Survey crews and flying instructors need a radio-controlled, electric, twin-boom pusher aircraft. It carries a camera that looks straight down, flies slowly enough for students to land, and uses small club strips. Crews drive it to site and put it together there.

Strips are mown grass or asphalt, with loose grit. It flies only in dry weather. Students handle it, so the motor must stay dead until someone arms it, and must stop if the radio link is lost. The controls must outlive a fault in the motor's circuit.

The maker is a small model-aircraft workshop. It has no lay-up room, and cannot pay for moulds.

| Need | Target or limit |
|---|---|
| Volume | 40 a year |
| Payload | 0.8 kg |
| Camera to fit | 0.7 kg, body 112 x 76 x 42 mm, lens 50 mm across and 20 long; 1/4-20 socket 5.5 deep in the face opposite the lens, 20 mm behind its axis |
| Clear view | 21° ahead and behind, 30° to each side |
| Battery to fit | the users' six-cell packs: 22.2 V, 8 Ah, 64 x 165 x 52 mm, 1.2 kg |
| Full power | 1,450 W |
| Take-off mass | 9 kg at most |
| Flight time | 30 min at 18 m/s |
| Slowest steady flight | 11 m/s |
| Strength | 3 g in flight, and 3 g at touchdown |
| Storage bay, assembled, blades level | 3.1 m wide, 2.3 m long, 0.6 m high |
| Longest piece in the car | 1.85 m |
| Cost to make, without camera and battery | about €3,500 |

## Design

**What the strip and the car ask for**

A mass budget of 6.9 kg is too small. Adding up the pieces in nylon and plywood, with the second pack and the ballast, gives an estimate nearer 7.9 kg, with 0.3 kg more for leads and glue. I therefore size everything at 8.2 kg, or 80.4 N.

- Landing: 3 x 80.4 / 2 = 121 N on each main wheel.
- Flight: 3 x 80.4 / 2 = 121 N of lift on each wing half.
- Drive: 52 N of thrust and 4 N m of peak torque.

**Decisions**

1. **Slow flight without a bigger wing.** A plain wing with a lift coefficient of 1.2 needs 80.4 / (0.61 x 11² x 1.2) = 0.91 m² at 11 m/s. That fits the bay, but its drag is paid for through the whole cruise. I take 0.71 m², with a chord of 306 tapering to 204 mm, which needs a coefficient of 1.5. Slats along most of the leading edge and short flaps inboard must supply the difference. Flaps alone lose, because the ailerons need most of the trailing edge.

2. **A large, slow propeller.** For 52 N at rest, a 570 mm disc needs 52^1.5 / √(2 x 1.225 x 0.255) = 475 W of ideal power. Half the diameter needs twice that, too much of 1,450 W once real losses are added. The booms stand 826 mm apart, which leaves about 120 mm between the blades' circle and the tubes. The shaft is 385 mm up, so the blades clear the ground by 100 mm.

3. **Wheels and skids that guard the blades.** Nobody should hand-launch 8 kg in front of a propeller, so it stands on three wheels. When the nose rises, laminate skids under the tail touch at 11.5°, and the blades would touch at 15°.

4. **A main leg that is also the spring.** It is 5 mm 7075-T6, 36 mm wide at the pad. The wheel's lever to the pad's edge is 199 mm: 121 x 199 = 24,100 N mm. Across the bolt holes, 27 mm of width remains: 24,100 / 112.5 = 214 MPa, against a yield of 503. 6061-T6 would leave a margin of only 1.3. The price is forming. The bends are rolled to R40, which strains the outer fibre by 5 / 85 = 5.9%, and rather more while they are taken past springback. Each leg is checked for cracks with dye.

5. **A wing that parts at the centre.** A one-piece wing is 2.79 m long and fails the car. Two halves slide onto a 22 x 1.5 mm aluminium tube, bonded into one of them. At 3 g, 121 N acts 650 mm out: 78,700 / 464 = 170 MPa in the tube, which yields at about 275. The carbon spar is 25.4 mm inboard and 14 mm outboard. Just past the step, some 35 N m gives 35,000 / 124 = 282 MPa; the tube's maker has yet to confirm that its lay-up bears this.

6. **Holding the wing on.** The four M5 bolts stand in pairs 26 mm apart, a poor base against a landing on one wheel (121 x 234 = 28,300 N mm). So a plywood seat rib in each half bears on the pod's rim, 70 mm out. The bolts then share about 28,300 / 70 = 404 N.

7. **Skins without moulds.** Moulded glass would be lighter, but needs tools for the pod, wing and tail, to be paid off by 40 aircraft a year. Sintered nylon needs none, so it makes the doubly curved pod (1.4 mm walls), the slats and the tail. The wing curves mainly one way, so 0.6 mm plywood is laser-cut, bent hot and bonded over ribs. The cost aim settles this choice.

8. **Camera and battery in the nose.** Motor and tail pull the balance aft, so battery and camera share one tray well forward. The camera looks through a glass window that keeps grit off the lens. The nose wheel enters its view at about 25°. The camera screw enters the socket by 12 - 1.6 - 3 - 3 = 4.4 mm of the 5.5.

**Does each axis have the torque?**

Twelve 0.9 N m servos with metal gears move the surfaces and the nose wheel. The four outer slats of each wing share one, and so do the elevator's halves. I use a third of each servo's torque steadily. The surfaces are taken at 18 m/s with a hinge coefficient of 0.5. The slats are taken at 15 m/s with twice the dynamic pressure. All are estimates to be tested.

| Axis | Needs, N m | Has, N m |
|---|---|---|
| Aileron | 0.3 | 0.3 |
| Flap | 0.12 | 0.3 |
| Elevator | 0.2 | 0.3 |
| Rudder | 0.12 | 0.3 |
| Inner slat | 5.5 N x 0.04 m = 0.22 | 0.3 x 2.15 = 0.64 |
| Outer slats | 15.5 N x 0.04 m = 0.62 | 0.3 x 2.15 = 0.64 |
| Nose wheel | 0.1 | 0.3 |
| Propeller | 3.3 at rest | 0.05 x 65 A = 3.3; peak 4 |

A heel on each slat arm meets its bracket at 33°, which sets how far the slat opens; the servo holds it there against the air. The motor drives the propeller directly; its two ball bearings stand 48 mm apart.

**How the pieces are made**

- Sintered PA12: pod shells, hatches, deck, cowl, slats, tail panels, root ribs and brackets. It needs no tools, so bosses, seats and ribs are part of each shell.
- Laser-cut plywood: ribs, formers, trays and skins. Tabs in slots set the ribs without a jig.
- Routed foam cores between 0.4 mm plywood facings: control surfaces.
- Spruce: stringers and hinge spars. Laminate: horns, slat arms and skids.
- Aluminium: a milled motor mount, a laser-cut motor plate, a turned propeller adapter and the bent joiner.
- Steel: a nose leg bent from bar and hardened, and a ballast plate sawn from flat bar.
- Bought: carbon tubes, motor, propeller, servos, hinges, wheels, radio, autopilot, second pack and plugs.

**Power that fails safely**

- Battery current passes a sensor, an 80 A fuse and an arming plug under the belly, well ahead of the propeller. Pulling the plug kills the motor.
- The 6 V regulator branches off between the sensor and the 80 A fuse, with its own 7.5 A fuse. Twelve stalled servos and the autopilot take 12 x 1.2 + 0.7 = 15.1 A, just over its steady 15 A but within its 20 A peak.
- Each servo has a resettable fuse on a distribution board.
- A second pack in the nose, two cells of 0.85 Ah, feeds that board through its own 5.5 V regulator. An ideal diode at each of the board's two inputs keeps the supplies apart, and the second takes over when the first falls below 5.5 V. Crews connect it first and move the controls on it alone, so that a flat pack shows before take-off; they unplug it last.
- Loss of the radio signal stops the motor.
- Leads run through holes in the ribs and through the booms. Keyed plugs part at the wing roots and boom ends.
- Air enters three belly slots, cools the electronics and motor, and leaves through the cowl.

**Order of assembly**

1. Bond formers and nut plates into the saddle shell; add the rear and middle shells.
2. Slide in the radio tray; screw on the front pod with its nose wheel, ballast plate and second regulator.
3. Fit the main leg, the payload tray, then mount, motor and cowl.
4. Join the wing halves and bolt them down; fit the deck and radome.
5. Push in and bolt the booms, then the tail.
6. Set in and connect the second pack, then connect the battery, close the magnetic hatches, and fit the propeller. The arming plug goes in last.

For service, the front hatch lifts off by hand, and two screws free the whole tray once its leads are unplugged.

**Check against the brief**

- Volume: met in method; no piece needs a mould, though the curved skins need forms to bend over.
- Camera: met; its lower corners lie √(56² + 58²) = 81 mm from the pod's axis, inside a wall at 83 mm.
- Payload: 0.8 kg brings the mass to 8.2 + 0.1 = 8.3 kg, within the 9; the tray is to be tested at 3 g.
- View: to be tested. The nose wheel stays out of it, at about 25°, but the window's 51 mm opening may shade its edges; if so, it must be widened.
- Battery: met; strapped, it is 66 mm wide between rails 70 mm apart, and its top corners lie 53 mm from the pod's axis, under a hatch at 56 mm.
- Full power: not shown yet. The sum for rest passes by only 1,500 / 1,450 = 1.03, on an estimated resistance; the draw at rest and in flight must be measured, and the winding matched to it. With a 170 KV winding the propeller would draw only about 22.2 x 54 = 1,200 W, so the motor is wound for 190 KV. At 68 A it gives 3.4 N m and turns the blades at about 3,380 rpm. That takes 3,380 / 190 + 68 x 0.065 = 22.2 V, where 0.065 ohm stands for pack, leads and windings, and comes to 1,500 W. The autopilot caps the draw at 1,450 W, or 65 A, because a freshly charged pack, at 6 x 4.2 = 25.2 V, would otherwise overload the motor. The motor is rated for 1,500 W and the controller for 80 A. The thrust is then just under 52 N, which puts 52 / 300 = 0.17 MPa on the mount's walls and 52 / 1,260 = 0.04 MPa on the firewall's glued rim.
- Mass: 8.2 kg estimated, with the second pack and the ballast; to be weighed.
- Flight time: about 8 N of drag at 18 m/s and 55% efficiency takes 260 W, and radio and servos some 10 W more. Four fifths of 178 Wh then lasts about 32 min, a thin margin; to be tested. If it falls short, the drag must come down.
- Slowest flight: not shown. The wing has to prove its coefficient of 1.5 in flight, with slats and flaps out; failing that, it needs more area or longer flaps.
- Small strips: the ground runs are still to be worked out for grass and asphalt, and the buyer must still be asked for the shortest strip's length.
- Strength: the joiner and the main leg have margin by calculation; the spar waits for its maker's figure. The nose leg and the booms need sums before release; the pod and the bonded joints are to be tested.
- Bay: met at 2.785 x 2.019 x 0.522 m.
- Longest piece: met at 1.64 m, the wing half with the joiner.
- Grit and dry weather: the window shields the lens, but the belly slots lie behind the nose wheel, so grit inside the pod is to be tested, and the slots given a mesh if it gets in. The motor is unsealed, so rain stays excluded.
- Arming, radio loss and separate supply: met by the circuit. Battery, main plug and sensor are shared, so a fault there would take the controls too, if the second pack did not take over. Radio and servos draw some 10 W, or 1.8 A at 5.5 V, so four fifths of its 0.85 Ah last 0.68 / 1.8 = 0.38 h, or about 22 min, for a glide back to the strip. It can give 25 x 0.85 = 21 A, above the 15.1 A of twelve stalled servos and the autopilot. Failsafe and takeover to be tested on each aircraft.
- Cost: not costed. The nylon, plywood and bought pieces must be priced against the €3,500 before the first batch.

One weak spot I can't accept is a balance point too far aft. With an empty nose it is estimated at station 714, slightly behind the 688 to 708 that I want. The second pack and its regulator alone would only bring it to the edge of that range, so they stand on a steel plate of 40 x 48 x 5 mm, on a floor in the front shell. All this weighs 0.15 kg at about station 109, and moves the balance by 0.15 x 605 / 8.2 = 11 mm, to 703. Each aircraft is weighed, and stick-on weights beside the plate correct one that still misses the range. The kit needs a dummy of the camera's weight, to replace the camera when it is left out; it isn't in the model yet.

Weak spots I accept: with battery and camera out, the aircraft sits back on its skids. Full flap is for low speed only.

Still open: the ailerons and outer slats use nearly all their steady torque. Their real loads decide whether they need stronger servos, and no aircraft is delivered until these are measured.

Please let nobody fly an aircraft until it has been weighed and balanced, and its second supply has taken over in a test on the ground.

design.py (build123d, millimetres) builds the pieces and their assembly, and ends with product, the parts list, where each made piece names the folder of its shop programs. Its other words: bodies: what moves as one, the first standing still; joins: how the copies of a body hold; joints: a tree, each at 0 in the pose drawn; stops: copies that meet at the end of a range; loops: pins that close a linkage; rolls: how it runs on the floor; cables: drawn only; order: each copy with the way it comes from, and how far; show: about six seconds of the product at work; along: threaded on before the wire is fixed; yearly: how many are made in a year; spec: the ratings, loads, sizes and flows of such a product; drives: what moves each axis; tools: tool points with their payload; balances: it walks, flies, swims or balances. Part 1 of 5:

FILE: design.py
"""Twin-boom pusher drone. X runs along the span, Y aft from the nose tip (the station), Z up from the runway.
"Right" is the +X side, as seen from ahead; the left side is its mirror image."""
import functools
import math
from bisect import bisect
from collections import namedtuple
from itertools import accumulate, pairwise

from build123d import *


# ---- General
BOND = 0.1  # glue line
PRINT_WALL = 0.8
PLY, THICK_PLY = 3, 6
M3_CLEAR, M4_CLEAR, M5_CLEAR = 3.4, 4.5, 5.5
INSERT_LENGTH = {3: 5, 4: 6, 5: 7}  # heat-set inserts, in holes of thread + 1
MAGNET_D, MAGNET_H = 6, 3
LEAD_IN = 0.4  # chamfer on a tube that is pushed into a seat
TEE_NUT_FLANGE, TEE_NUT_WALL = {4: 15, 5: 17}, 0.75

# ---- Wing; heights count from its flat underside
HALF_SPAN, ROOT_GAP = 1392.5, 0.3
ROOT_LE, TIP_LE = 572, 682
ROOT_CHORD, TIP_CHORD = 306, 204
WING_Z = 310
EDGE_T = 1.4  # thickness of every trailing edge
# Per cent of chord, from the underside round the nose; straight from the last point to the trailing edge
AIRFOIL = ((20, -0.45), (15, -0.4), (10, -0.15), (5, 0.35), (2.5, 0.85), (1, 1.5), (0, 2.9), (1, 4.7), (2.5, 6), (5, 7.5),
           (10, 9.3), (15, 10.4), (20, 11.1), (30, 11.5), (40, 11.2), (50, 10.3), (60, 8.9), (70, 7))
TAIL_SLOPE = AIRFOIL[-1][1] / (100 - AIRFOIL[-1][0])
SKIN = 0.6
CORE = SKIN + BOND  # what carries a skin lies this far under the outer face
SKIN_NOSE, SKIN_JOINT, SKIN_ROOT = 3, 50, 24  # per cent, per cent, offset
RIB_T = 2
RIBS = (99, 212, 359, 554, 680, 790, 901, 1020, 1135, 1251)
SEAT_RIB_X = 70  # over the rim of the pod's saddle
RIB_RIM, CABLE_WAY, REAR_HOLE = 4.5, 55, 68  # rim round lightening holes; their places in per cent
TAB_L, TAB_PLAY = 10, 0.3  # tabs set ribs, hinge spars and the sintered pieces in slots of the lower skin
RIB_TAB_V, RIB_TAB_AT, HINGE_SPAR_TAB = 22, 62, 60  # behind the slats' pivots, per cent, from each end
ROOT_TABS, SADDLE_TABS, TIP_TABS = ((20, 700), (20, 805)), (725, 830), ((1382, 750), (1382, 850))
ROOT_RIB_X, TIP_RIB_X = 34, 1372
SPAR_AT, SPAR_Z = 40, 15.5  # per cent
SPAR_D, SPAR_BORE, SPAR_FROM, SPAR_TO = 25.4, 22.2, 8, 440  # 1 x 7/8 inch, in which a 22 tube slides
OUTER_SPAR_D, OUTER_SPAR_FROM, OUTER_SPAR_TO = 14, 320, 1390
JOINER_D, JOINER_WALL, JOINER_REACH, JOINER_BEND_R = 22, 1.5, 250, 100
REAR_SPAR_D, REAR_SPAR_Y, REAR_SPAR_Z, REAR_SPAR_FROM, REAR_SPAR_TO = 8, 783, 11, 1, 398
REAR_SPAR_GRIP = 36  # length of its seat in the boom saddle
STRINGER_W, STRINGER_H = 8, 3
WING_BOLT_X, WING_BOLTS = 13, ((640, 22), (822, 12))  # station and height of the head's seat
BOLT_WEB_T = 3  # ties each wing bolt's boss to the root rib's wall
WING_PLUG_X, WING_PLUG_Y, WING_PLUG_W, WING_PLUG_L, WING_PLUG_H = 19, 748, 10, 30, 10

# ---- Slats; S runs along their pivot line and V aft from it
SLAT_PIVOT_Y, SLAT_SWEEP, SLAT_PIVOT_Z = 655, 3.8, -20
SLAT_CUTS = (151, 432, 695, 912, 1106, 1323)
SLAT_EDGE_V, SLAT_GAP, SLAT_RANGE = -8, 1.6, 33
SLAT_VENT, SLAT_VENT_Y = (12, 2), 644  # a slit in line with the boom
COVE_R, COVE_LAP = 36, 4  # the fixed nose that the slats cover
CARRIER_D, CARRIER_V, CARRIER_Z = 6, -55, 10
SLAT_PIVOTS = (205, 353, 548, 896, 1247)  # two for the inner slat, three for the outer four
SLAT_HORN, SLAT_HORN_LEAN, SLAT_SERVO_LEAN = 35, 6, -34  # the leans count aft from plumb, with the slat shut
SLAT_GAIN = 2.15  # the least that the link gears the servo down; towards the shut slat it nears its dead centre
BRACKET_W, BRACKET_PEG, BRACKET_ROOF, PEG_D = 7.4, 10, -4, 3
BRACKET_L, BRACKET_PAD = 50, (20, 54)  # the fork's root, and its pad, which reaches under the rib
HEEL_V, HEEL_D, HEEL_R = 14, 11, 5  # where each arm's heel meets its bracket's roof, with the slat open; its width, and its fillet to a lever's horn

# ---- Flaps and ailerons
HINGE_GAP, HINGE_LAND, HINGE_Z, HINGE_SPAR_T, END_GAP = 1.5, 2, 7, 6, 1
HINGE_D, HINGE_REACH = 3, 14
TAKE_OFF = (13, 15)  # degrees of slat and of flap
FLAP_X, FLAP_Y, FLAP_L, FLAP_HINGES, FLAP_HORN = 102, 811, 255, (22, 130, 233), 175
AILERON_X, AILERON_Y, AILERON_L, AILERON_SWEEP = 558, 811, 814, 1.7
AILERON_HINGES, AILERON_HORN = (25, 210, 432, 600, 785), 410
HORN_T, HORN_SLOT_FROM, HORN_SLOT_TO, HORN_SLOT_DEPTH = 2, 10, 30, 5
FACING = 0.4  # birch aircraft plywood on both faces of every control surface
WINDOW_L, WINDOW_R, WINDOW_WEB, WINDOW_FROM, WINDOW_RIM, HORN_LAND = 32, 5, 6, 18, 10, 18  # windows in their cores

# ---- Servo drives; heights count inward from the skin's outer face
SERVO_L, SERVO_W, SERVO_H, SERVO_NECK, SERVO_AXIS = 30, 10, 32, 4, 7.5
SERVO_Z, SERVO_ARM, SERVO_LUG, SERVO_LUG_AT, SERVO_LUG_T = 6.5, 16, 18.5, 20, 1.5
BAY_L, BAY_W, BAY_FROM, BAY_H = 46, 42, -4.5, 14
LINK_Z = SERVO_Z - SERVO_ARM
LONG_LINK, SHORT_LINK = 72, 45  # pin to pin
PUSHRODS = {LONG_LINK: 50, SHORT_LINK: 25}
ROD_D, CLEVIS_W, CLEVIS_FORK, CLEVIS_L, PIN_D, PIN_HOLE = 2.5, 4.6, 8, 18, 1.6, 1.7

# ---- Booms
BOOM_X, BOOM_Z, BOOM_D, BOOM_BORE = 413, 328, 22, 20
BOOM_FROM, BOOM_TO, BOOM_BOLTS, BOOM_BOLT_HOLE = 776, 1873, (905, 1845), 4.2
SLEEVE_D, SLEEVE_BORE, SLEEVE_FROM, SLEEVE_TO = SPAR_D, SPAR_BORE, 735, 926
SLEEVE_CABLE_Y, SLEEVE_CABLE_D, SADDLE_W, SADDLE_WALL = 754, 14, 36, 1.5
BOOM_PLUG_L, BUSH_L, BUSH_FLAT, BUSH_GROOVE = 10, 14, 9.5, 11
SHANK_D, SHANK_FLAT, SHANK_L, SHANK_WALL = 14, 5.5, 4, 1.5  # a boom socket's D-shaped shank, and the wall that it sits in
KEY_W, KEY_L = 3, 3  # keys that clock each sleeve and each boom plug by a notch in the tube's end

# ---- Tail; U runs along a panel and W out of its flat outer face
TAIL_LE, TAIL_JOINT, TAIL_TE = 1826, 1847, 2003
TAIL_T = 24
TAIL_INCIDENCE = 5  # nose up, of the flat upper face: it trims the wedge section at 18 m/s
TAIL_HALF, CORNER_R, FIN_SLOPE = 268, 46, 55
TAIL_RIBS, FIN_RIBS, TAIL_LIP, SPIGOT_L = (0, 95, 175, 256), (12, 135), 4, 10
TAIL_SPAR_D, TAIL_SPAR_HALF, TAIL_SPAR_Y, TAIL_SPAR_W = 8, 257.5, 1857, -11
SOCKET_D, SOCKET_BORE, SOCKET_FROM, SOCKET_TO, SOCKET_BOSS = 25, 22.2, 1813, 2019, 14
SOCKET_KINK = 1839  # from here its underside falls with the fin's foot
SKID_T, SKID_ROOT, SKID_TOP, SKID_SEAT, SKID_TIP, SKID_R = 2, (1955, 1981), -4, -27, (2000, -84), 6  # heights from the boom's axis
ELEVATOR_Y, ELEVATOR_HALF, ELEVATOR_HINGE_Z, ELEVATOR_HINGES, ELEVATOR_HORN = 1939, 249, 5.3, (60, 222), 30
ELEVATOR_JOINER_D, ELEVATOR_JOINER_L, ELEVATOR_JOINER_V = 3, 50, 12
RUDDER_TOP, RUDDER_FOOT, RUDDER_Y, RUDDER_RAKE = 22, 185, 1927, 7.8
RUDDER_HINGES, RUDDER_HORN = (18, 142), 42
TAIL_CABLE_Y = 1890

# ---- Pod; heights count from its axis
POD_Z, POD_R, POD_WALL, COVER_WALL = 254, 91, 1.4, 1
SPIGOT_IN, SPIGOT_WALL = POD_WALL + 0.15, 1.6
NOSE = ((8, 7), (28, 16), (50, 24), (74, 32), (109, 45), (137, 56), (164, 66), (191, 73), (245, 81), (300, 87), (381, 91), (556, 91))
TIP_JOINT, RING_JOINT, FRONT_JOINT, BRIDGE_TO, MIDDLE_JOINT, REAR_JOINT, NECK_Y = 50, 74, 427, 441, 556, 860, 1018
# Station, half width, belly, crown, and how much narrower the section is above than below
TAILCONE = ((556, 91, -91, 91, 0), (620, 91, -91, 95, 0.02), (700, 91, -89, 99, 0.07), (760, 89, -80, 101, 0.15),
            (820, 86, -62, 103, 0.2), (880, 76, -27, 124, 0.25), (920, 65, 7, 143, 0.1), (950, 54, 35, 156, 0.04),
            (985, 43, 67, 166, 0.01), (1018, 38, 93, 169, 0))
HATCH_ANGLE, HATCH_GAP, HATCH_WALL, HATCH_RIB = 62, 0.6, 1.2, 7
REAR_HATCH_Y, REAR_MAGNET_PITCH = (BRIDGE_TO + MIDDLE_JOINT) / 2, 76  # the rear hatch holds either way round
HATCH_MAGNETS = ((112, 250, 385), (REAR_HATCH_Y - REAR_MAGNET_PITCH / 2, REAR_HATCH_Y + REAR_MAGNET_PITCH / 2))  # stations, north up
HATCH_NOTCHES, NOTCH_L, NOTCH_ANGLE, NOTCH_DEPTH = (360, REAR_HATCH_Y), 20, 9, 6  # where a fingertip gets under each hatch
JOINT_SCREWS, JOINT_SCREW_Y = (-155, -102, 102, 155), 420  # degrees from the top
SADDLE_Z, SADDLE_OPEN, DECK_KNEE, FAIRING_TO = WING_Z - POD_Z, 60, 880, 740
TONGUE_Y, TONGUE_Z, TONGUE_W, TONGUE_T = 547, 82, 12, 3  # screws the fairing down under the rear hatch
RADOME_Y, RADOME_D, RADOME_FLAT, RADOME_MOUTH, RADOME_Z, RADOME_H, RADOME_SCREW_R = 762, 112, 62, 56, 104, 32, 46
SEAM_W, SEAM_DEPTH = 1, 0.5  # the seam down the radome's left side
WELLS = ((875, 115), (950, 150))  # station and height of the rim
WELL_D, WELL_BORE, WELL_DEPTH, WELL_FLOOR, WELL_POST, WELL_POST_D = 22, 14, 7, 2, 10, 12.6
HOOD_WALL, FRAME_T, FRAME_W, FRAME_HEAD = 1.2, 1.6, 9, 92  # the rear pod is a closed cone under the deck, behind a ring frame
NOSE_FORMER_Y, WING_FORMER_Y, MAIN_FORMER_Y = 135, 654, 844
KEEL, KEEL_TENONS, SHELF_Z = (160, 200, 257), (182, 234), -19  # stations of the gear former, which stands fore and aft
NUT_PLATES = ((614, WING_FORMER_Y + PLY, 71), (805, MAIN_FORMER_Y + PLY, 68))  # from, to, half width
TENON_X, TENON_W = 28, 16
FIREWALL_D, FIREWALL_HOLE, FIREWALL_BOLT, END_WALL, COLLAR_L = 67, 24, 17, 1.2, 8
BATTERY, BATTERY_Y, BATTERY_Z, STRAPS, STRAP_W = (64, 165, 52), 224, -10, (176, 272), 20
TRAY_W, TRAY_POST_X, TRAY_POST_Y, TRAY_TONGUE, TRAY_TONGUE_L = 76, 47, 360, 60, 8
RAIL_H, RAIL_TENONS = 14, (152, 224, 312, 352)
CAMERA, CAMERA_Y, CAMERA_SCREW_Y, CAMERA_PAD, LENS_D, LENS_L = (112, 76, 42), 305, 325, (60, 36, 3), 50, 20
CAMERA_THREAD, CAMERA_SOCKET, CAMERA_WASHER = 6.35, 5.5, 1.6  # the shallowest 1/4-20 tripod socket of ISO 1222
GLASS_D, GLASS_T, GLASS_Z = 55, 2, -81  # keeps the nose wheel's grit off the lens
NOSE_FLOOR = (84, 133)  # stations of the floor that carries the ballast and the second supply
BALLAST, BALLAST_Y = (40, 48, 5), 108
SECOND_BATTERY, SECOND_BATTERY_AT = (30, 56, 16), (-6.5, 110)
SECOND_REGULATOR, SECOND_REGULATOR_AT = (12, 40, 20), (15.5, 107)  # on edge, so that both pass between the magnets' seats
PITOT_D, PITOT_BORE, PITOT_L, PORT_L, PORT_Y, PORT_LEAN = 3, 2, 25, 12, 185, 12  # flush in the tip and in both sides
AIRSPEED, AIRSPEED_AT = (16, 20, 8), (50, 186)
TELEMETRY, TELEMETRY_AT = (26, 52, 11), (55, 229)
RADIO_TRAY_W, RADIO_TRAY_FROM, RADIO_TRAY_TO, RADIO_Z = 88, 444, 736, -34
POWER_SHELF_X, POWER_SHELF_TO = 68, 558
BOARD, BOARD_Y, BOARD_HOLES, STANDOFF_H = (76, 56, 1.6), 522, (68, 48), 6
HEADERS, HEADER_ROW, BOARD_INPUT, BOARD_SIGNALS = {"left": -22, "steering": -1.5, "right": 20.5}, 1.5, (14, 21), (0, -22)
SECOND_INPUT = (24, -21)
RECEIVER, RECEIVER_AT = (47, 26, 15), (-18, 470)
BATTERY_PLUG, BATTERY_PLUG_Y, BATTERY_PLUG_Z, PLUG_REACH = (22, 11, 22), 410, 58, 8
PLUG_FLANGE, PLUG_SCREW_X, PLUG_WEB_Y, PLUG_WEB_T, PLUG_WEB_W = (41, 11, 2.5), 16, 416, 3, 52
POWER_SENSOR, POWER_SENSOR_AT = (22, 30, 12), (56, 463)
MOTOR_FUSE, MOTOR_FUSE_AT = (24, 56, 20), (54, 528)
RADIO_FUSE, RADIO_FUSE_AT = (12, 30, 16), (24, 464)
AUTOPILOT, AUTOPILOT_AT = (44, 68, 16), (-18, 604)
REGULATOR, REGULATOR_AT = (28, 60, 14), (26, 604)
CONTROLLER, CONTROLLER_AT = (36, 66, 17), (0, 700)
ARMING_PLUG, ARMING_Y = (11, 22, 14), 500
INLET_Y, INLET_X = 600, (-20, 0, 20)
ANTENNA_D, ANTENNA_H = 50, 14

# ---- Propeller drive; lengths count aft along the shaft
MOTOR_Z = 385  # the blades clear the runway up to 15 degrees nose up, and the skids touch at 11.5
MOUNT_L, MOUNT_FRONT, MOUNT_REAR, MOUNT_FLOOR, MOUNT_WALL, MOUNT_STEPS = 51, 74, 90, 3, 1.3, 8
MOUNT_BOLT_R, MOUNT_BOLT_ANGLE, MOUNT_LOBE_R, MOUNT_CORNER_R, MOUNT_TAP = 40, 22.5, 4.5, 8.5, 9
PLATE_T, PLATE_WINDOW_R, PLATE_WINDOW_D = 3, 27, 18
COWL_LUG_T, COWL_BOLT_ANGLE = 2, 67.5
COWL = ((51, 0), (56, 11), (58, 11), (58, 19), (54.5, 19), (54.5, 75), (56, 75), (56, 83), (50, 85), (47, 91), (40, 99), (15, 99))
MOTOR_D, MOTOR_L, MOTOR_BOLTS, MOTOR_SHAFT, MOTOR_BEARINGS, MOTOR_POLES = 63, 64, 30, 10, (1, 49), 14
STATOR_D, STATOR_FROM, STATOR_TO, MAGNET_T = 52, 12, 50, 2.8
ADAPTER_FLANGE_D, ADAPTER_FLANGE_T, ADAPTER_BOLT_R, ADAPTER_BORE, ADAPTER_BORE_DEPTH = 43, 3, 17.5, 18, 34
ADAPTER_D, ADAPTER_L, ADAPTER_NECK_D, ADAPTER_NECK_TO, DRIVE_FACE = 26, 42, 14, 48, 53
SEAT_D, SEAT_TO, STUD_D, STUD_TO, RELIEF_D, RELIEF_W = 9.95, 65.5, 8, 79, 6.2, 2.5
DRIVE_PIN_D, DRIVE_PIN_L, DRIVE_PIN_R = 3, 10, 9.5
HUB_D, HUB_L, HUB_SEAT, HUB_MIDDLE = 34, 26, 14, 10
# Radius, chord, blade angle, thickness, set-back along the shaft
BLADE = ((8, 20, 80, 18, 2), (35, 28, 66, 15, 1), (60, 38, 48, 11, 0), (100, 53, 37, 8, 0), (150, 61, 31, 6, 0),
         (200, 60, 28, 5, 1), (240, 51, 25, 3.5, 3), (270, 30, 22, 2.2, 4), (285, 7, 20, 1, 4))

WHEEL_D, WHEEL_W, WHEEL_HUB_W = 100, 28, 29.6
AXLE_D, AXLE_L, AXLE_HOLE, AXLE_STUD, AXLE_FLATS, AXLE_FLANGE = 6, 30, 5.2, 13, 10, 4
MAIN_GEAR_Y = 828  # behind the centre of gravity with the battery out, too
GEAR_PAD_Z, GEAR_PAD_FLOOR, GEAR_PAD_WALL, GEAR_BOSS_H, GEAR_WEB_Z, GEAR_BOLT_X, GEAR_BOLT_Y = -72, 3, 1.6, 12, -36, 24, 9
LEG_T, LEG_FLAT, LEG_SLOPE, LEG_TAB, LEG_W, LEG_FOOT_W = 5, 44, 30, 14, 36, 18
LEG_R = 8 * LEG_T  # inside, wide enough for 7075-T6 to be formed cold
NOSE_LEG_Y = 190  # the wheel stays 25 degrees off the camera's axis, which sees 21 ahead
NOSE_LEG_TOP, NOSE_LEG_KNEE, NOSE_LEG_SET, NOSE_LEG_ANGLE, NOSE_LEG_R, NOSE_AXLE_END = 238, 148, 35, 50, 12, 24
STEER_Z, STEER_HUB, STEER_LUG, STEER_FOOT, STEER_HALF, STEER_BOSS_D, STEER_FLANGE, STEER_RANGE = 227, 9.6, 5.5, 32, 13, 11.6, 3, 25
STEER_SCREWS = ((19, 4), (19, -22), (-8.5, -8), (-8.5, -20))  # ahead of the leg and above the arm
STEER_BORE, STEER_PLAY, STEER_PIN_D, STEER_LINK_HOLE, COLLAR_D, COLLAR_W = 6.1, 0.35, 2, 1.9, 13, 6


# ---------------------------------------------------------------- Geometry that follows from the sizes
def sin(degrees):
    return math.sin(math.radians(degrees))


def cos(degrees):
    return math.cos(math.radians(degrees))


def tan(degrees):
    return math.tan(math.radians(degrees))


def frame(origin, y_dir, z_dir):
    """A place given by its origin and two of its axes."""
    return Plane(origin, x_dir=Vector(y_dir).cross(Vector(z_dir)), z_dir=z_dir).location


def spot(place, x=0, y=0, z=0):
    return (place * Pos(x, y, z)).position


def way(place, x=0, y=0, z=0):
    return spot(place, x, y, z) - spot(place)


def plan(place, *points):
    """Points of a place's XY plane, as seen from above."""
    return [tuple(spot(place, *point))[:2] for point in points]


def across(place):
    """The same place on the left side, for a piece that is symmetric in X or is the mirrored one."""
    origin, y_dir, z_dir = (Vector(-v.X, v.Y, v.Z) for v in (spot(place), way(place, y=1), way(place, z=1)))
    return frame(origin, y_dir, z_dir)


def both(*places):
    """Those places on the right side, then on the left."""
    return [*places, *map(across, places)]


def smooth(rows, at):
    """The row at a station, on cubics that pass through the given rows and never overshoot them."""
    rates = [[(v - u) / (b[0] - a[0]) for u, v in zip(a, b)] for a, b in pairwise(rows)]
    slopes = [rates[0], *([2 * p * q / (p + q) if p * q > 0 else 0 for p, q in zip(a, b)] for a, b in pairwise(rates)), rates[-1]]
    k = min(max(bisect([row[0] for row in rows], at) - 1, 0), len(rows) - 2)
    step = rows[k + 1][0] - rows[k][0]
    t = (at - rows[k][0]) / step
    return [(1 + 2 * t) * (1 - t) ** 2 * a + t * (1 - t) ** 2 * step * p + t * t * (3 - 2 * t) * b + t * t * (t - 1) * step * q
            for a, b, p, q in zip(rows[k], rows[k + 1], slopes[k], slopes[k + 1])][1:]


def slab(outline, low, high, plane=Plane.XY):
    """An outline on a plane, extruded between two heights."""
    with BuildPart() as part:
        with BuildSketch(plane.offset(low)):
            Polygon(*outline, align=None)
        extrude(amount=high - low, dir=plane.z_dir)
    return part.part


def block(x, y, z):
    """A box between limits in X, Y and Z."""
    x, y, z = sorted(x), sorted(y), sorted(z)
    return Solid.make_box(x[1] - x[0], y[1] - y[0], z[1] - z[0], Plane((x[0], y[0], z[0])))


def rod(diameter, start, end):
    """A cylinder from point to point."""
    run = Vector(end) - Vector(start)
    return Solid.make_cylinder(diameter / 2, run.length, Plane(start, z_dir=run))


def turned(profile):
    """A profile of (radius, height) revolved about Z."""
    with BuildPart() as part:
        with BuildSketch(Plane.XZ):
            Polygon(*profile, align=None)
        revolve(axis=Axis.Z)
    return part.part


def tube(outside, bore, length, plane=Plane.XY):
    with BuildPart() as part:
        with BuildSketch(plane):
            Circle(outside / 2)
            Circle(bore / 2, mode=Mode.SUBTRACT)
        extrude(amount=length)
    return part.part


def spar_tube(outside, bore, length):
    """A tube with a lead-in at each end, and inside too where its wall has room for one."""
    with BuildPart() as part:
        add(tube(outside, bore, length))
        ends = part.edges().filter_by(GeomType.CIRCLE).sort_by(SortBy.RADIUS)
        chamfer(ends if outside - bore > 6 * LEAD_IN else ends[-2:], LEAD_IN)
    return part.part


def left_hand(part):
    with BuildPart() as twin:
        mirror(part, about=Plane.YZ)
    return twin.part


UP = (Align.CENTER, Align.CENTER, Align.MIN)
DOWN = (Align.CENTER, Align.CENTER, Align.MAX)
AFT = Plane((0, 0, 0), x_dir=(1, 0, 0), z_dir=(0, 1, 0))


def chord(x):
    return ROOT_CHORD + (TIP_CHORD - ROOT_CHORD) * abs(x) / HALF_SPAN


def station(x, percent):
    return ROOT_LE + (TIP_LE - ROOT_LE) * abs(x) / HALF_SPAN + chord(x) * percent / 100


AIRFOIL_RUN = [0, *accumulate(math.dist(a, b) for a, b in pairwise(AIRFOIL))]
AIRFOIL_ENDS = (Vector(0, -1, 0), Vector(0, 1, -TAIL_SLOPE).normalized())
AIRFOIL_LINE = Edge.make_spline([Vector(0, *p) for p in AIRFOIL], AIRFOIL_ENDS, parameters=AIRFOIL_RUN, scale=False)
AIRFOIL_WAYS = [AIRFOIL_LINE.tangent_at(Vector(0, *p)) for p in AIRFOIL]
AIRFOIL_TOP = [(p.Y, p.Z) for p in (AIRFOIL_LINE @ (k / 400) for k in range(401)) if p.Z > AIRFOIL[7][1]] + [(85, 15 * TAIL_SLOPE), (100, 0)]


def wing_top(x, y, inset=0.0):
    """Height of the upper face, or of a face that far under it."""
    percent = (y - station(x, 0)) / chord(x) * 100
    low, high, further = (smooth(AIRFOIL_TOP, percent + d)[0] for d in (-0.05, 0, 0.05))
    return EDGE_T + high * chord(x) / 100 - inset * math.hypot(1, (further - low) / 0.1)


def wing_section(x, inset):
    """The airfoil at an offset. It runs on past the trailing edge and below the flat underside, where outlines trim it."""
    size, past = chord(x) / 100, 3
    points = [Vector(x, station(x, u) + inset * d.Z, EDGE_T + h * size - inset * d.Y) for (u, h), d in zip(AIRFOIL, AIRFOIL_WAYS)]
    curve = Edge.make_spline(points, [d * size for d in AIRFOIL_ENDS], parameters=AIRFOIL_RUN, scale=False)
    end = points[-1] + Vector(0, 1, -TAIL_SLOPE) * (station(x, 100) + past + inset - points[-1].Y)
    corners = (points[-1], end, Vector(x, end.Y, -6 - inset), Vector(x, points[0].Y, -6 - inset), points[0])
    return Wire([curve, *(Edge.make_line(a, b) for a, b in pairwise(corners))])


def wing_body(inset, *offsets):
    return Solid.make_loft([wing_section(x, inset) for x in offsets], ruled=True)


WING, POD = Pos(0, 0, WING_Z), Pos(0, 0, POD_Z)
SPAR_SWEEP = math.degrees(math.atan2(station(HALF_SPAN, SPAR_AT) - station(0, SPAR_AT), HALF_SPAN))
SPAR_LINE = Pos(0, station(0, SPAR_AT), SPAR_Z) * Rot(0, 0, SPAR_SWEEP)
SLAT_LINE = Pos(0, SLAT_PIVOT_Y, 0) * Rot(0, 0, SLAT_SWEEP)
FLAP_LINE = Pos(FLAP_X, FLAP_Y, 0)
AILERON_LINE = Pos(AILERON_X, AILERON_Y, 0) * Rot(0, 0, AILERON_SWEEP)
SLEEVE_Z = BOOM_Z - WING_Z
SADDLE_X = (BOOM_X - SADDLE_W / 2, BOOM_X + SADDLE_W / 2)
STRINGERS = ((ROOT_RIB_X + 0.3, SADDLE_X[0] - 0.3), (SADDLE_X[1] + 0.3, TIP_RIB_X - 0.3))


def slat_line(x, v):
    """Station of the line that runs v behind the slats' pivots."""
    return SLAT_PIVOT_Y + x * tan(SLAT_SWEEP) + v / cos(SLAT_SWEEP)


def cove_centre(s):
    x, y, _ = spot(SLAT_LINE, s)
    return Vector(x, y, wing_top(x, y) - CORE - 0.05 - COVE_R)


COVE_LINE = Plane(cove_centre(SLAT_CUTS[0]), x_dir=way(SLAT_LINE, y=1), z_dir=cove_centre(SLAT_CUTS[-1]) - cove_centre(SLAT_CUTS[0]))
COVE_L = (cove_centre(SLAT_CUTS[-1]) - cove_centre(SLAT_CUTS[0])).length


def stringer_place(x):
    """On the underside of the skin joint, with X along it."""
    y = station(x, SKIN_JOINT)
    start, tip = (Vector(at, station(at, SKIN_JOINT), wing_top(at, station(at, SKIN_JOINT), CORE)) for at in (x, HALF_SPAN))
    aft = Vector(0, 2, wing_top(x, y + 1) - wing_top(x, y - 1))
    return Plane(start, x_dir=tip - start, z_dir=(tip - start).cross(aft)).location


FIN_L = (BOOM_X - TAIL_HALF - (CORNER_R - TAIL_T / 2) * sin(FIN_SLOPE)) / cos(FIN_SLOPE)
TAIL_Z = BOOM_Z + FIN_L * sin(FIN_SLOPE) - (CORNER_R - TAIL_T / 2) * cos(FIN_SLOPE) + CORNER_R
TAIL_WEDGE = math.degrees(math.atan2(TAIL_T - EDGE_T, TAIL_TE - TAIL_JOINT))
TAILPLANE = Pos(0, TAIL_JOINT, TAIL_Z) * Rot(-TAIL_INCIDENCE, 0, 0) * Pos(0, -TAIL_JOINT, 0)
CORNER = TAILPLANE * Pos(TAIL_HALF, 0, -CORNER_R) * Rot(0, FIN_SLOPE / 2, 0)
FIN = CORNER * Rot(0, FIN_SLOPE / 2, 0) * Pos(0, 0, CORNER_R)
FIN_SWEEP = sin(FIN_SLOPE) * tan(TAIL_INCIDENCE)  # aft, to the unit of U: the fins' edges stand square to the booms


def tail_inner(y):
    """W of a tail panel's sloping inner face."""
    return -EDGE_T - (TAIL_TE - y) * tan(TAIL_WEDGE)


def on_fin(u, y, w):
    """A point of the fin, by the station that it has in the section."""
    return Vector(u, y + FIN_SWEEP * u, w)


ELEVATOR_LINE = Pos(0, ELEVATOR_Y, tail_inner(ELEVATOR_Y)) * Rot(TAIL_WEDGE, 0, 0)
RUDDER_LINE = Plane(on_fin(RUDDER_TOP, RUDDER_Y, tail_inner(RUDDER_Y)), x_dir=on_fin(1, -tan(RUDDER_RAKE), -tan(RUDDER_RAKE) * tan(TAIL_WEDGE)),
                    z_dir=(FIN_SWEEP * tan(TAIL_WEDGE), -tan(TAIL_WEDGE), 1)).location

# A control surface, in the frame of its hinge line with its flat face on Z = 0: its two ends as (S at the hinge line,
# S and V at the trailing edge), the slope of its other face, the height of its axis, its travel, its hinges and its horn.
Surface = namedtuple("Surface", "start end slope axis_z down up hinges horn")


def wing_ends(line, *places):
    corners = [spot(line.inverse(), x, station(x, 100)) for x in (0, HALF_SPAN)]
    return [(s, s, corners[0].Y + (corners[1].Y - corners[0].Y) * (s - corners[0].X) / (corners[1].X - corners[0].X)) for s in places]


def tail_ends(line, rake, *places):
    return [((u - spot(line).X) / way(line, 1).X, *tuple(spot(line.inverse(), u, TAIL_TE + rake * u, -EDGE_T))[:2]) for u in places]


FLAP = Surface(*wing_ends(FLAP_LINE, END_GAP, FLAP_L - END_GAP), TAIL_SLOPE, HINGE_Z, 35, 0, FLAP_HINGES, FLAP_HORN)
AILERON = Surface(*wing_ends(AILERON_LINE, END_GAP, AILERON_L - END_GAP), TAIL_SLOPE, HINGE_Z, 15, 20, AILERON_HINGES, AILERON_HORN)
ELEVATOR = Surface(*tail_ends(ELEVATOR_LINE, 0, BOND / 2, ELEVATOR_HALF - END_GAP), tan(TAIL_WEDGE), ELEVATOR_HINGE_Z, 20, 20, ELEVATOR_HINGES, ELEVATOR_HORN)
LEFT_ELEVATOR = ELEVATOR._replace(horn=None)
RUDDER = Surface(*tail_ends(RUDDER_LINE, FIN_SWEEP, RUDDER_TOP + 2 * END_GAP, RUDDER_FOOT - 2 * END_GAP), tan(TAIL_WEDGE), HINGE_Z, 25, 25,
                 RUDDER_HINGES, RUDDER_HORN)
BEVEL_SPARE = 2  # degrees that a bevel has beyond the travel

# A servo drive. Its line has X along the driven axis, Y aft and Z inward, and stands on the skin in the horn's plane.
# horn is the Y and Z of the horn's hole; hand and aft say which way the servo's case lies from its output, in X and Y;
# side, which way the output lies from the axis; lean, how far aft of plumb the servo's arm stands.
Drive = namedtuple("Drive", "line horn length hand aft side lean", defaults=[-1, 0])
HORN_HOLE = (0, LINK_Z)
LEVER_HOLE = (SLAT_HORN * sin(SLAT_HORN_LEAN), SLAT_PIVOT_Z - SLAT_HORN * cos(SLAT_HORN_LEAN))
DRIVEN_PIVOTS = (SLAT_PIVOTS[0], SLAT_PIVOTS[3])
INNER_SLAT_DRIVE, OUTER_SLAT_DRIVE = (Drive(SLAT_LINE * Pos(s, 0, 0), LEVER_HOLE, LONG_LINK, -1, 1, 1, SLAT_SERVO_LEAN) for s in DRIVEN_PIVOTS)
FLAP_DRIVE = Drive(FLAP_LINE * Pos(FLAP_HORN, 0, 0), HORN_HOLE, LONG_LINK, -1, 1)
AILERON_DRIVE = Drive(AILERON_LINE * Pos(AILERON_HORN, 0, 0), HORN_HOLE, SHORT_LINK, -1, 1)
WING_DRIVES = (INNER_SLAT_DRIVE, OUTER_SLAT_DRIVE, FLAP_DRIVE, AILERON_DRIVE)
ELEVATOR_DRIVE = Drive(ELEVATOR_LINE * Pos(ELEVATOR_HORN, 0, 0), HORN_HOLE, SHORT_LINK, 1, -1)
RUDDER_DRIVE = Drive(RUDDER_LINE * Pos(RUDDER_HORN, 0, 0), HORN_HOLE, SHORT_LINK, 1, 1)
STEER_DRIVE = Drive(frame((SERVO_ARM - LINK_Z, NOSE_LEG_Y, STEER_Z - POD_Z), (0, -1, 0), (1, 0, 0)), HORN_HOLE, SHORT_LINK, -1, 1)
KEEL_X = spot(STEER_DRIVE.line, z=SKIN - PLY).X  # the gear former's face towards the nose leg


def servo_pin(drive):
    """The clevis pin in the servo's arm."""
    (v, z), height = drive.horn, SERVO_Z - SERVO_ARM * cos(drive.lean)
    return Vector(0, v + drive.side * math.sqrt(drive.length ** 2 - (z - height) ** 2), height)


def servo_v(drive):
    return servo_pin(drive).Y - SERVO_ARM * sin(drive.lean)


def servo_place(drive):
    return drive.line * frame((0, servo_v(drive), SERVO_Z), (0, drive.aft, 0), (-drive.hand, 0, 0))


def servo_arm_place(drive):
    return drive.line * frame((0, servo_v(drive), SERVO_Z), (0, sin(drive.lean), -cos(drive.lean)), (-drive.hand, 0, 0))


def bay_place(drive):
    return drive.line * frame((0, servo_v(drive) + drive.aft * (SERVO_L / 2 - SERVO_AXIS), 0), (drive.hand, 0, 0), (0, 0, 1))


def clevis_places(drive):
    """At the servo's arm and at the horn, with Y along the pushrod and Z along the pin."""
    ends = servo_pin(drive), Vector(0, *drive.horn)
    return [drive.line * frame(a, b - a, (-drive.hand, 0, 0)) for a, b in (ends, ends[::-1])]


BAY = [(x * BAY_L / 2, BAY_FROM + y * BAY_W) for x, y in ((-1, 0), (1, 0), (1, 1), (-1, 1))]
BAY_SCREWS = [(x * SERVO_LUG, SERVO_LUG_AT) for x in (-1, 1)]


def nose_radius(y, inset=0.0):
    low, radius, further = (smooth(NOSE, y + d)[0] for d in (-2, 0, 2))
    return radius - inset * math.hypot(1, (further - low) / 4)


def tailcone_point(y, angle, inset=0.0):
    """A point of the rear pod, at an angle from the belly, that far under its outer face."""
    def outer(at, turn):
        half, belly, crown, egg = smooth(TAILCONE, at)
        return Vector(half * sin(turn) * (1 + egg * cos(turn)), at, (crown + belly) / 2 - (crown - belly) / 2 * cos(turn))
    normal = (outer(y + 2, angle) - outer(y - 2, angle)).cross(outer(y, angle + 1) - outer(y, angle - 1)).normalized()
    level = Vector(normal.X, 0, normal.Z)
    return outer(y, angle) - level * (inset / level.length ** 2)


def tailcone_section(y, inset):
    return Wire([Edge.make_spline([tailcone_point(y, 15 * k, inset) for k in range(24)], periodic=True, parameters=list(range(25)))])


@functools.cache
def whole_tailcone(inset):
    return Solid.make_loft([tailcone_section(y, inset) for y in range(MIDDLE_JOINT - 7, NECK_Y + 15, 15)])


def tailcone(inset, start, end):
    """The rear pod between two stations, that far under its outer face."""
    with BuildPart() as length:
        add(whole_tailcone(inset))
        add(block((-2 * POD_R, 2 * POD_R), (start, end), (-2 * POD_R, 2 * POD_R)), mode=Mode.INTERSECT)
    return length.part


def nose_shell(start, end, outer, inner, angles=(-180, 180)):
    """A layer of the round front pod, between two stations, two depths and two angles from the top."""
    count = max(round((end - start) / 12), 2)
    stations = [start + (end - start) * k / count for k in range(count + 1)]
    out = Vector(sin(angles[0]), 0, cos(angles[0]))
    with BuildPart() as layer:
        with BuildSketch(Plane((0, 0, 0), x_dir=out, z_dir=out.cross(Vector(0, 1, 0)))):
            with BuildLine():
                sides = [[(nose_radius(y, depth) if depth is not None else 0, y) for y in stations] for depth in (outer, inner)]
                for side in sides:
                    Line(side[0], side[-1]) if abs(side[0][0] - side[-1][0]) < 0.001 else Spline(*side)
                Line(sides[0][0], sides[1][0])
                Line(sides[0][-1], sides[1][-1])
            make_face()
        revolve(axis=Axis.Y, revolution_arc=angles[1] - angles[0])
    return layer.part


def magnet_places(stations):
    """On the hatches' side seams."""
    return [Pos(side * (nose_radius(y - MAGNET_D) * sin(HATCH_ANGLE) - 11), y, nose_radius(y) * cos(HATCH_ANGLE)) for y in stations for side in (1, -1)]


JOINT_SCREW_PLACES = [Rot(0, angle, 0) * Pos(0, JOINT_SCREW_Y, POD_R) for angle in JOINT_SCREWS]
GEAR_BOLTS = [(x * GEAR_BOLT_X, MAIN_GEAR_Y + y * GEAR_BOLT_Y) for x in (1, -1) for y in (-1, 1)]
FIREWALL_BOLTS = [(x * FIREWALL_BOLT, y * FIREWALL_BOLT) for x in (1, -1) for y in (-1, 1)]
MOTOR_BOLT_SPOTS = [(x * MOTOR_BOLTS / 2, y * MOTOR_BOLTS / 2) for x in (1, -1) for y in (-1, 1)]
MOUNT_BOLTS, COWL_BOLTS = ([(MOUNT_BOLT_R * cos(angle + 90 * k), MOUNT_BOLT_R * sin(angle + 90 * k)) for k in range(4)]
                           for angle in (MOUNT_BOLT_ANGLE, COWL_BOLT_ANGLE))
DRIVE_PINS = [(0, side * DRIVE_PIN_R) for side in (1, -1)]
ADAPTER_BOLTS = [(ADAPTER_BOLT_R * cos(90 * k), ADAPTER_BOLT_R * sin(90 * k)) for k in range(4)]
RADOME_SCREWS = [(RADOME_SCREW_R * sin(120 * k), RADOME_SCREW_R * -cos(120 * k)) for k in range(3)]
BOARD_SCREWS = [(x * BOARD_HOLES[0] / 2, y * BOARD_HOLES[1] / 2) for x in (1, -1) for y in (-1, 1)]
STATIC_PORTS = both(Pos(nose_radius(PORT_Y, 0.2), PORT_Y, 0) * Rot(0, 0, -PORT_LEAN) * Rot(0, 90, 0))  # in the pod, with Z outward
NECK = Pos(0, NECK_Y, MOTOR_Z - POD_Z) * AFT.location  # in the pod, with Z along the shaft
MOUNT = POD * NECK
MOTOR = MOUNT * Pos(0, 0, MOUNT_L + PLATE_T)
ADAPTER = MOTOR * Pos(0, 0, MOTOR_L)
HUB = ADAPTER * Pos(0, 0, DRIVE_FACE)
LEG_MID_R = LEG_R + LEG_T / 2
LEG_SLANT = (POD_Z + GEAR_PAD_Z - LEG_T / 2 - LEG_MID_R - LEG_TAB - WHEEL_D / 2) / sin(LEG_SLOPE)
LEG_FOOT_X = LEG_FLAT + LEG_MID_R + LEG_SLANT * cos(LEG_SLOPE) + LEG_T / 2  # outer face at the axle
MAIN_AXLE = Pos(LEG_FOOT_X, MAIN_GEAR_Y, WHEEL_D / 2) * Rot(0, 90, 0)
NOSE_AXLE = Pos(0, NOSE_LEG_Y, WHEEL_D / 2) * Rot(0, 90, 0)
NOSE_LEG_SLANT = (NOSE_LEG_SET - 2 * NOSE_LEG_R * (1 - cos(NOSE_LEG_ANGLE))) / sin(NOSE_LEG_ANGLE)
NOSE_LEG_SHIN = NOSE_LEG_KNEE - 2 * NOSE_LEG_R * sin(NOSE_LEG_ANGLE) - NOSE_LEG_SLANT * cos(NOSE_LEG_ANGLE) - NOSE_LEG_R - WHEEL_D / 2


# ---------------------------------------------------------------- Wing
def hinge_cut(line, length):
    """Corners of a control surface's cut-out, from the trailing edge inboard to the trailing edge outboard."""
    start, end = wing_ends(line, 0, length)
    return plan(line, start[1:], (0, -HINGE_GAP / 2), (length, -HINGE_GAP / 2), end[1:])


def sleeve_edge(side, start, end):
    """Where the upper skin stops beside the boom sleeve."""
    stations = [start + (end - start) * k / 5 for k in range(6)]
    return [(BOOM_X + side * math.sqrt((SLEEVE_D / 2 + 0.4) ** 2 - max(wing_top(BOOM_X, y + 2, CORE) - SLEEVE_Z, 0) ** 2), y) for y in stations]


SKIN_SEAM_Y = station(BOOM_X, SKIN_JOINT)


def front_skin_outline():
    edge = SLAT_EDGE_V + SLAT_GAP / 2
    slat_ends = []
    for s in (SLAT_CUTS[0] - SLAT_GAP / 2, SLAT_CUTS[-1] + SLAT_GAP / 2):
        corner = spot(SLAT_LINE, s, edge)
        x = corner.X + (corner.Y - station(corner.X, SKIN_NOSE)) * tan(SLAT_SWEEP)
        slat_ends.append([(x, station(x, SKIN_NOSE)), (corner.X, corner.Y)])
    notch = [sleeve_edge(side, SLEEVE_FROM - 0.4, SKIN_SEAM_Y)[::5] for side in (1, -1)]
    seam = [(x, station(x, SKIN_JOINT) - BOND) for x in (HALF_SPAN, notch[0][1][0], notch[1][1][0], SKIN_ROOT)]
    return [(SKIN_ROOT, station(SKIN_ROOT, SKIN_NOSE)), *slat_ends[0], *slat_ends[1][::-1], (HALF_SPAN, station(HALF_SPAN, SKIN_NOSE)),
            *seam[:2], notch[0][0], notch[1][0], *seam[2:]]


def rear_skin_outline(side):
    """The skin behind the joint, inboard (-1) or outboard (1) of the boom sleeve."""
    end_x, cut = (HALF_SPAN, hinge_cut(AILERON_LINE, AILERON_L)) if side > 0 else (SKIN_ROOT, hinge_cut(FLAP_LINE, FLAP_L)[::-1])
    edge = sleeve_edge(side, SKIN_SEAM_Y, FLAP_Y)
    return [(end_x, station(end_x, SKIN_JOINT) + BOND), (edge[0][0], station(edge[0][0], SKIN_JOINT) + BOND), *edge[1:],
            (edge[-1][0], station(edge[-1][0], 100)), *cut, (end_x, station(end_x, 100))]


def upper_skin(outline, low):
    with BuildPart() as skin:
        with BuildSketch(Plane.XY.offset(low)):
            Polygon(*outline, align=None)
        extrude(amount=50, dir=(0, 0, 1))
        add(wing_body(0, 0, HALF_SPAN + 5), mode=Mode.INTERSECT)
        add(wing_body(SKIN, -1, HALF_SPAN + 6), mode=Mode.SUBTRACT)
    return skin.part


def make_right_front_skin():
    return upper_skin(front_skin_outline(), 7)


def make_right_inner_rear_skin():
    return upper_skin(rear_skin_outline(-1), 0)


def make_right_outer_rear_skin():
    return upper_skin(rear_skin_outline(1), 0)


def make_right_cove():
    """The fixed nose behind the slats; its lap lies under the front skin"""
    with BuildPart() as cove:
        with BuildSketch(COVE_LINE):
            Circle(COVE_R)
            Circle(COVE_R - SKIN, mode=Mode.SUBTRACT)
            Rectangle(2 * COVE_R, 3 * COVE_R, align=(Align.MIN, Align.CENTER), mode=Mode.SUBTRACT)
            with Locations((0, COVE_R)):
                Rectangle(COVE_LAP, SKIN, align=(Align.MIN, Align.MAX))
        extrude(amount=COVE_L)
        split(bisect_by=Plane.XY.offset(CORE), keep=Keep.TOP)
    return cove.part


def rib_tabs(x):
    """Offset, station and thickness of each tab."""
    return [(x, y, RIB_T) for y in (slat_line(x, RIB_TAB_V), station(x, RIB_TAB_AT))]


ROOT_RIB_TABS, WING_TIP_TABS = ([(x, y, RIB_T) for x, y in spots] for spots in (ROOT_TABS, TIP_TABS))
BOOM_SADDLE_TABS = [(BOOM_X + side * (SADDLE_W - SADDLE_WALL) / 2, y, SADDLE_WALL) for side, y in zip((-1, 1), SADDLE_TABS)]


def tabs(places):
    return [block((x - thick / 2, x + thick / 2), (y - TAB_L / 2, y + TAB_L / 2), (BOND, SKIN)) for x, y, thick in places]


def make_lower_skin():
    """Flat; the left one is the right one turned over."""
    post_y = WELLS[0][0] - 8
    with BuildPart() as skin:
        with BuildSketch():
            Polygon((ROOT_GAP, slat_line(ROOT_GAP, -COVE_R)), (HALF_SPAN, slat_line(HALF_SPAN, -COVE_R)), (HALF_SPAN, station(HALF_SPAN, 100)),
                    *hinge_cut(AILERON_LINE, AILERON_L)[::-1], *hinge_cut(FLAP_LINE, FLAP_L)[::-1],
                    (8, station(8, 100)), (8, post_y), (ROOT_GAP, post_y), align=None)
            for drive in WING_DRIVES:
                Polygon(*plan(bay_place(drive), *BAY), align=None, mode=Mode.SUBTRACT)
            with Locations(*plan(SLAT_LINE, *[(s, v * BRACKET_PEG) for s in SLAT_PIVOTS for v in (-1, 1)])):
                Circle(PEG_D / 2 + 0.15, mode=Mode.SUBTRACT)
            with Locations(*[(WING_BOLT_X, y) for y, _ in WING_BOLTS]):
                Circle(M5_CLEAR / 2, mode=Mode.SUBTRACT)
            with Locations((WING_PLUG_X, WING_PLUG_Y)):
                Rectangle(WING_PLUG_W + 0.6, WING_PLUG_L + 0.6, mode=Mode.SUBTRACT)
            for x, y, thick in [*ROOT_RIB_TABS, *BOOM_SADDLE_TABS, *WING_TIP_TABS, *(tab for x in (SEAT_RIB_X, *RIBS) for tab in rib_tabs(x))]:
                with Locations((x, y)):
                    Rectangle(thick + TAB_PLAY, TAB_L + TAB_PLAY, mode=Mode.SUBTRACT)
            for line, length in ((FLAP_LINE, FLAP_L), (AILERON_LINE, AILERON_L)):
                with Locations(*[line * Pos(s, -HINGE_GAP / 2) for s in (HINGE_SPAR_TAB, length - HINGE_SPAR_TAB)]):
                    Rectangle(TAB_L + TAB_PLAY, 2 * HINGE_SPAR_T + TAB_PLAY, mode=Mode.SUBTRACT)
        extrude(amount=SKIN)
    return skin.part


def hinge_spar_front(x):
    """Station of the hinge spar that a rib at this offset ends on, if there is one."""
    for line, length in ((FLAP_LINE, FLAP_L), (AILERON_LINE, AILERON_L)):
        start, end = (spot(line, s, -HINGE_GAP / 2 - HINGE_SPAR_T) for s in (0, length))
        if start.X < x < end.X:
            return start.Y + (end.Y - start.Y) * (x - start.X) / (end.X - start.X)

def rib(x):
    """A wing rib, about its own mid-plane"""
    out = x + RIB_T / 2  # the smaller face
    centre = COVE_LINE.origin + COVE_LINE.z_dir * ((out - COVE_LINE.origin.X) / COVE_LINE.z_dir.X)
    nose_r, lap_end = COVE_R - CORE, centre.Y + COVE_LAP + 0.5
    end = (hinge_spar_front(x - RIB_T / 2) or station(x, 95)) - BOND
    stringer = stringer_place(x)
    with BuildPart() as part:
        with BuildSketch(Plane.YZ):
            add(Plane.YZ.offset(out).to_local_coords(Face(wing_section(out, CORE))))
            Polygon((lap_end, SKIN), (end, SKIN), (end, 50), (lap_end, 50), align=None, mode=Mode.INTERSECT)
            with BuildLine():
                foot = (centre.Y - math.sqrt(nose_r ** 2 - (SKIN - centre.Z) ** 2), SKIN)
                crown = (centre.Y, centre.Z + nose_r)
                if x > SLAT_CUTS[0]:
                    RadiusArc(foot, crown, nose_r)
                    Polyline(crown, (lap_end, crown[1]), (lap_end, SKIN), foot)
                else:
                    Polyline(crown, (lap_end, crown[1]), (lap_end, SKIN), (centre.Y, SKIN), close=True)
            make_face()
            with Locations(*[(y, BOND) for _, y, _ in rib_tabs(x)]):
                Rectangle(TAB_L, SKIN, align=(Align.CENTER, Align.MIN))
            with Locations((station(x, SPAR_AT), SPAR_Z)):
                Circle((SPAR_D if x < SPAR_TO else OUTER_SPAR_D) / 2 + 0.15, mode=Mode.SUBTRACT)
            with Locations(Location((spot(stringer).Y, spot(stringer).Z), math.degrees(math.asin(way(stringer, y=1).Z)))):
                Rectangle(STRINGER_W + 0.4, 2 * (STRINGER_H + 0.05), mode=Mode.SUBTRACT)
            if x < REAR_SPAR_TO:
                with Locations((REAR_SPAR_Y, REAR_SPAR_Z)):
                    Circle(REAR_SPAR_D / 2 + 0.1, mode=Mode.SUBTRACT)
            holes = [(y, wing_top(x, y, CORE)) for y in [station(x, CABLE_WAY)] + [station(x, REAR_HOLE)] * (SPAR_TO < x < RIBS[-3])]
            for y, height in holes + [(centre.Y - 7, crown[1] - 1.5)] * (x > SLAT_CUTS[0]):
                with Locations((y, (height + SKIN) / 2)):
                    Circle(round(height - SKIN - 2 * RIB_RIM) / 2, mode=Mode.SUBTRACT)
        extrude(amount=RIB_T / 2, both=True)
    return part.part


def make_seat_rib():
    """Bears on the rim of the pod's saddle, so that the wing cannot rock on its bolts"""
    return rib(SEAT_RIB_X)


def make_rib_1():
    return rib(RIBS[0])


def make_rib_2():
    return rib(RIBS[1])


def make_rib_3():
    return rib(RIBS[2])


def make_rib_4():
    return rib(RIBS[3])


def make_rib_5():
    return rib(RIBS[4])


def make_rib_6():
    return rib(RIBS[5])


def make_rib_7():
    return rib(RIBS[6])


def make_rib_8():
    return rib(RIBS[7])


def make_rib_9():
    return rib(RIBS[8])


def make_rib_10():
    return rib(RIBS[9])


def spar_seat(diameter, start, end):
    return rod(diameter, spot(SPAR_LINE, start), spot(SPAR_LINE, end))


def rear_spar_seat(diameter, start, end):
    return rod(diameter, (start, REAR_SPAR_Y, REAR_SPAR_Z), (end, REAR_SPAR_Y, REAR_SPAR_Z))


def make_right_root_rib():
    """A channel that takes the spars, the wing bolts and the connector, with the fixed leading edge inboard of the slats."""
    end_s, rear = SLAT_CUTS[0] - SLAT_GAP / 2, WELLS[0][0] - 9
    nose = plan(SLAT_LINE, (end_s, -100), (end_s, -0.3))
    with BuildPart() as room:
        add(slab([(ROOT_GAP + 1, ROOT_LE), *plan(SLAT_LINE, (end_s - PRINT_WALL, -100), (end_s - PRINT_WALL, 5)),
                  (ROOT_RIB_X + 5, rear - 8), (ROOT_GAP + 1, rear - 8)], CORE + PRINT_WALL + 0.1, 50))
        add(wing_body(CORE + PRINT_WALL, -1, end_s + 20), mode=Mode.INTERSECT)
        add(spar_seat(SPAR_D + 2.2, -5, ROOT_RIB_X + 5), mode=Mode.SUBTRACT)
        add(rear_spar_seat(REAR_SPAR_D + 2.2, 0, ROOT_RIB_X + 9), mode=Mode.SUBTRACT)
        with Locations(*[(WING_BOLT_X, y) for y, _ in WING_BOLTS]):
            Cylinder(6.5, 50, align=UP, mode=Mode.SUBTRACT)
            Box(WING_BOLT_X, BOLT_WEB_T, 50, align=(Align.MAX, Align.CENTER, Align.MIN), mode=Mode.SUBTRACT)
        with Locations((WING_PLUG_X, WING_PLUG_Y)):
            Box(WING_PLUG_W + 3, WING_PLUG_L + 3, 5, align=UP, mode=Mode.SUBTRACT)
    with BuildPart() as part:
        with BuildSketch(Plane.XY.offset(SKIN)):
            Polygon((ROOT_GAP, ROOT_LE - 5), *nose, (ROOT_RIB_X, slat_line(ROOT_RIB_X, -0.3)), (ROOT_RIB_X, rear), (ROOT_GAP, rear), align=None)
        extrude(amount=50)
        add(wing_body(CORE, 0, end_s + 19), mode=Mode.INTERSECT)
        add(room.part, mode=Mode.SUBTRACT)
        with BuildSketch(Plane(SLAT_LINE)):  # both skins cover these windows
            with Locations((66, -18), (120, -18)):
                RectangleRounded(46, 24, 5)
        extrude(amount=50, mode=Mode.SUBTRACT)
        add(spar_seat(SPAR_D + 2 * BOND, -5, ROOT_RIB_X + 5), mode=Mode.SUBTRACT)
        add(rear_spar_seat(REAR_SPAR_D + 2 * BOND, -1, ROOT_RIB_X + 1), mode=Mode.SUBTRACT)
        for y, seat in WING_BOLTS:
            with Locations((WING_BOLT_X, y, seat)):
                Cylinder(5.2, 30, align=UP, mode=Mode.SUBTRACT)
                Cylinder(M5_CLEAR / 2, 30, align=DOWN, mode=Mode.SUBTRACT)
        with Locations((WING_PLUG_X, WING_PLUG_Y)):
            Box(WING_PLUG_W + 2 * BOND, WING_PLUG_L + 2 * BOND, 6, align=UP, mode=Mode.SUBTRACT)
        add(tabs(ROOT_RIB_TABS))
    return part.part


def make_right_wing_tip():
    """The square tip, with the fixed leading edge outboard of the slats."""
    start_s, rear = SLAT_CUTS[-1] + SLAT_GAP / 2, station(HALF_SPAN, 100) - 5
    inner = HALF_SPAN - PRINT_WALL
    with BuildPart() as room:
        add(slab([*plan(SLAT_LINE, (start_s + PRINT_WALL, 5), (start_s + PRINT_WALL, -100)), (inner, ROOT_LE), (inner, rear - 10),
                  (TIP_RIB_X - 5, rear - 10)], CORE + PRINT_WALL + 0.6, 50))
        add(wing_body(CORE + PRINT_WALL, start_s - 20, HALF_SPAN + 2), mode=Mode.INTERSECT)
        add(spar_seat(OUTER_SPAR_D + 2.2, TIP_RIB_X - 5, HALF_SPAN + 9), mode=Mode.SUBTRACT)
    with BuildPart() as part:
        with BuildSketch(Plane.XY.offset(SKIN)):
            Polygon(*plan(SLAT_LINE, (start_s, -0.3), (start_s, -100)), (HALF_SPAN, ROOT_LE), (HALF_SPAN, rear), (TIP_RIB_X, rear),
                    (TIP_RIB_X, slat_line(TIP_RIB_X, -0.3)), align=None)
        extrude(amount=50)
        add(wing_body(CORE, start_s - 19, HALF_SPAN + 1), mode=Mode.INTERSECT)
        add(room.part, mode=Mode.SUBTRACT)
        add(spar_seat(OUTER_SPAR_D + 2 * BOND, TIP_RIB_X - 5, OUTER_SPAR_TO + 0.5), mode=Mode.SUBTRACT)
        add(tabs(WING_TIP_TABS))
    return part.part


def socket_shank(play=0.0):
    """Behind a boom socket, whose mouth lies on Z = 0; the flat is up."""
    with BuildPart() as shank:
        with BuildSketch(Plane.XY.offset(play - BOOM_PLUG_L)):
            Circle(SHANK_D / 2 + play)
            with Locations((0, -SHANK_FLAT - play)):
                Rectangle(SHANK_D, SHANK_D, align=(Align.CENTER, Align.MAX), mode=Mode.SUBTRACT)
        extrude(amount=-SHANK_L - 2 * play)
    return shank.part
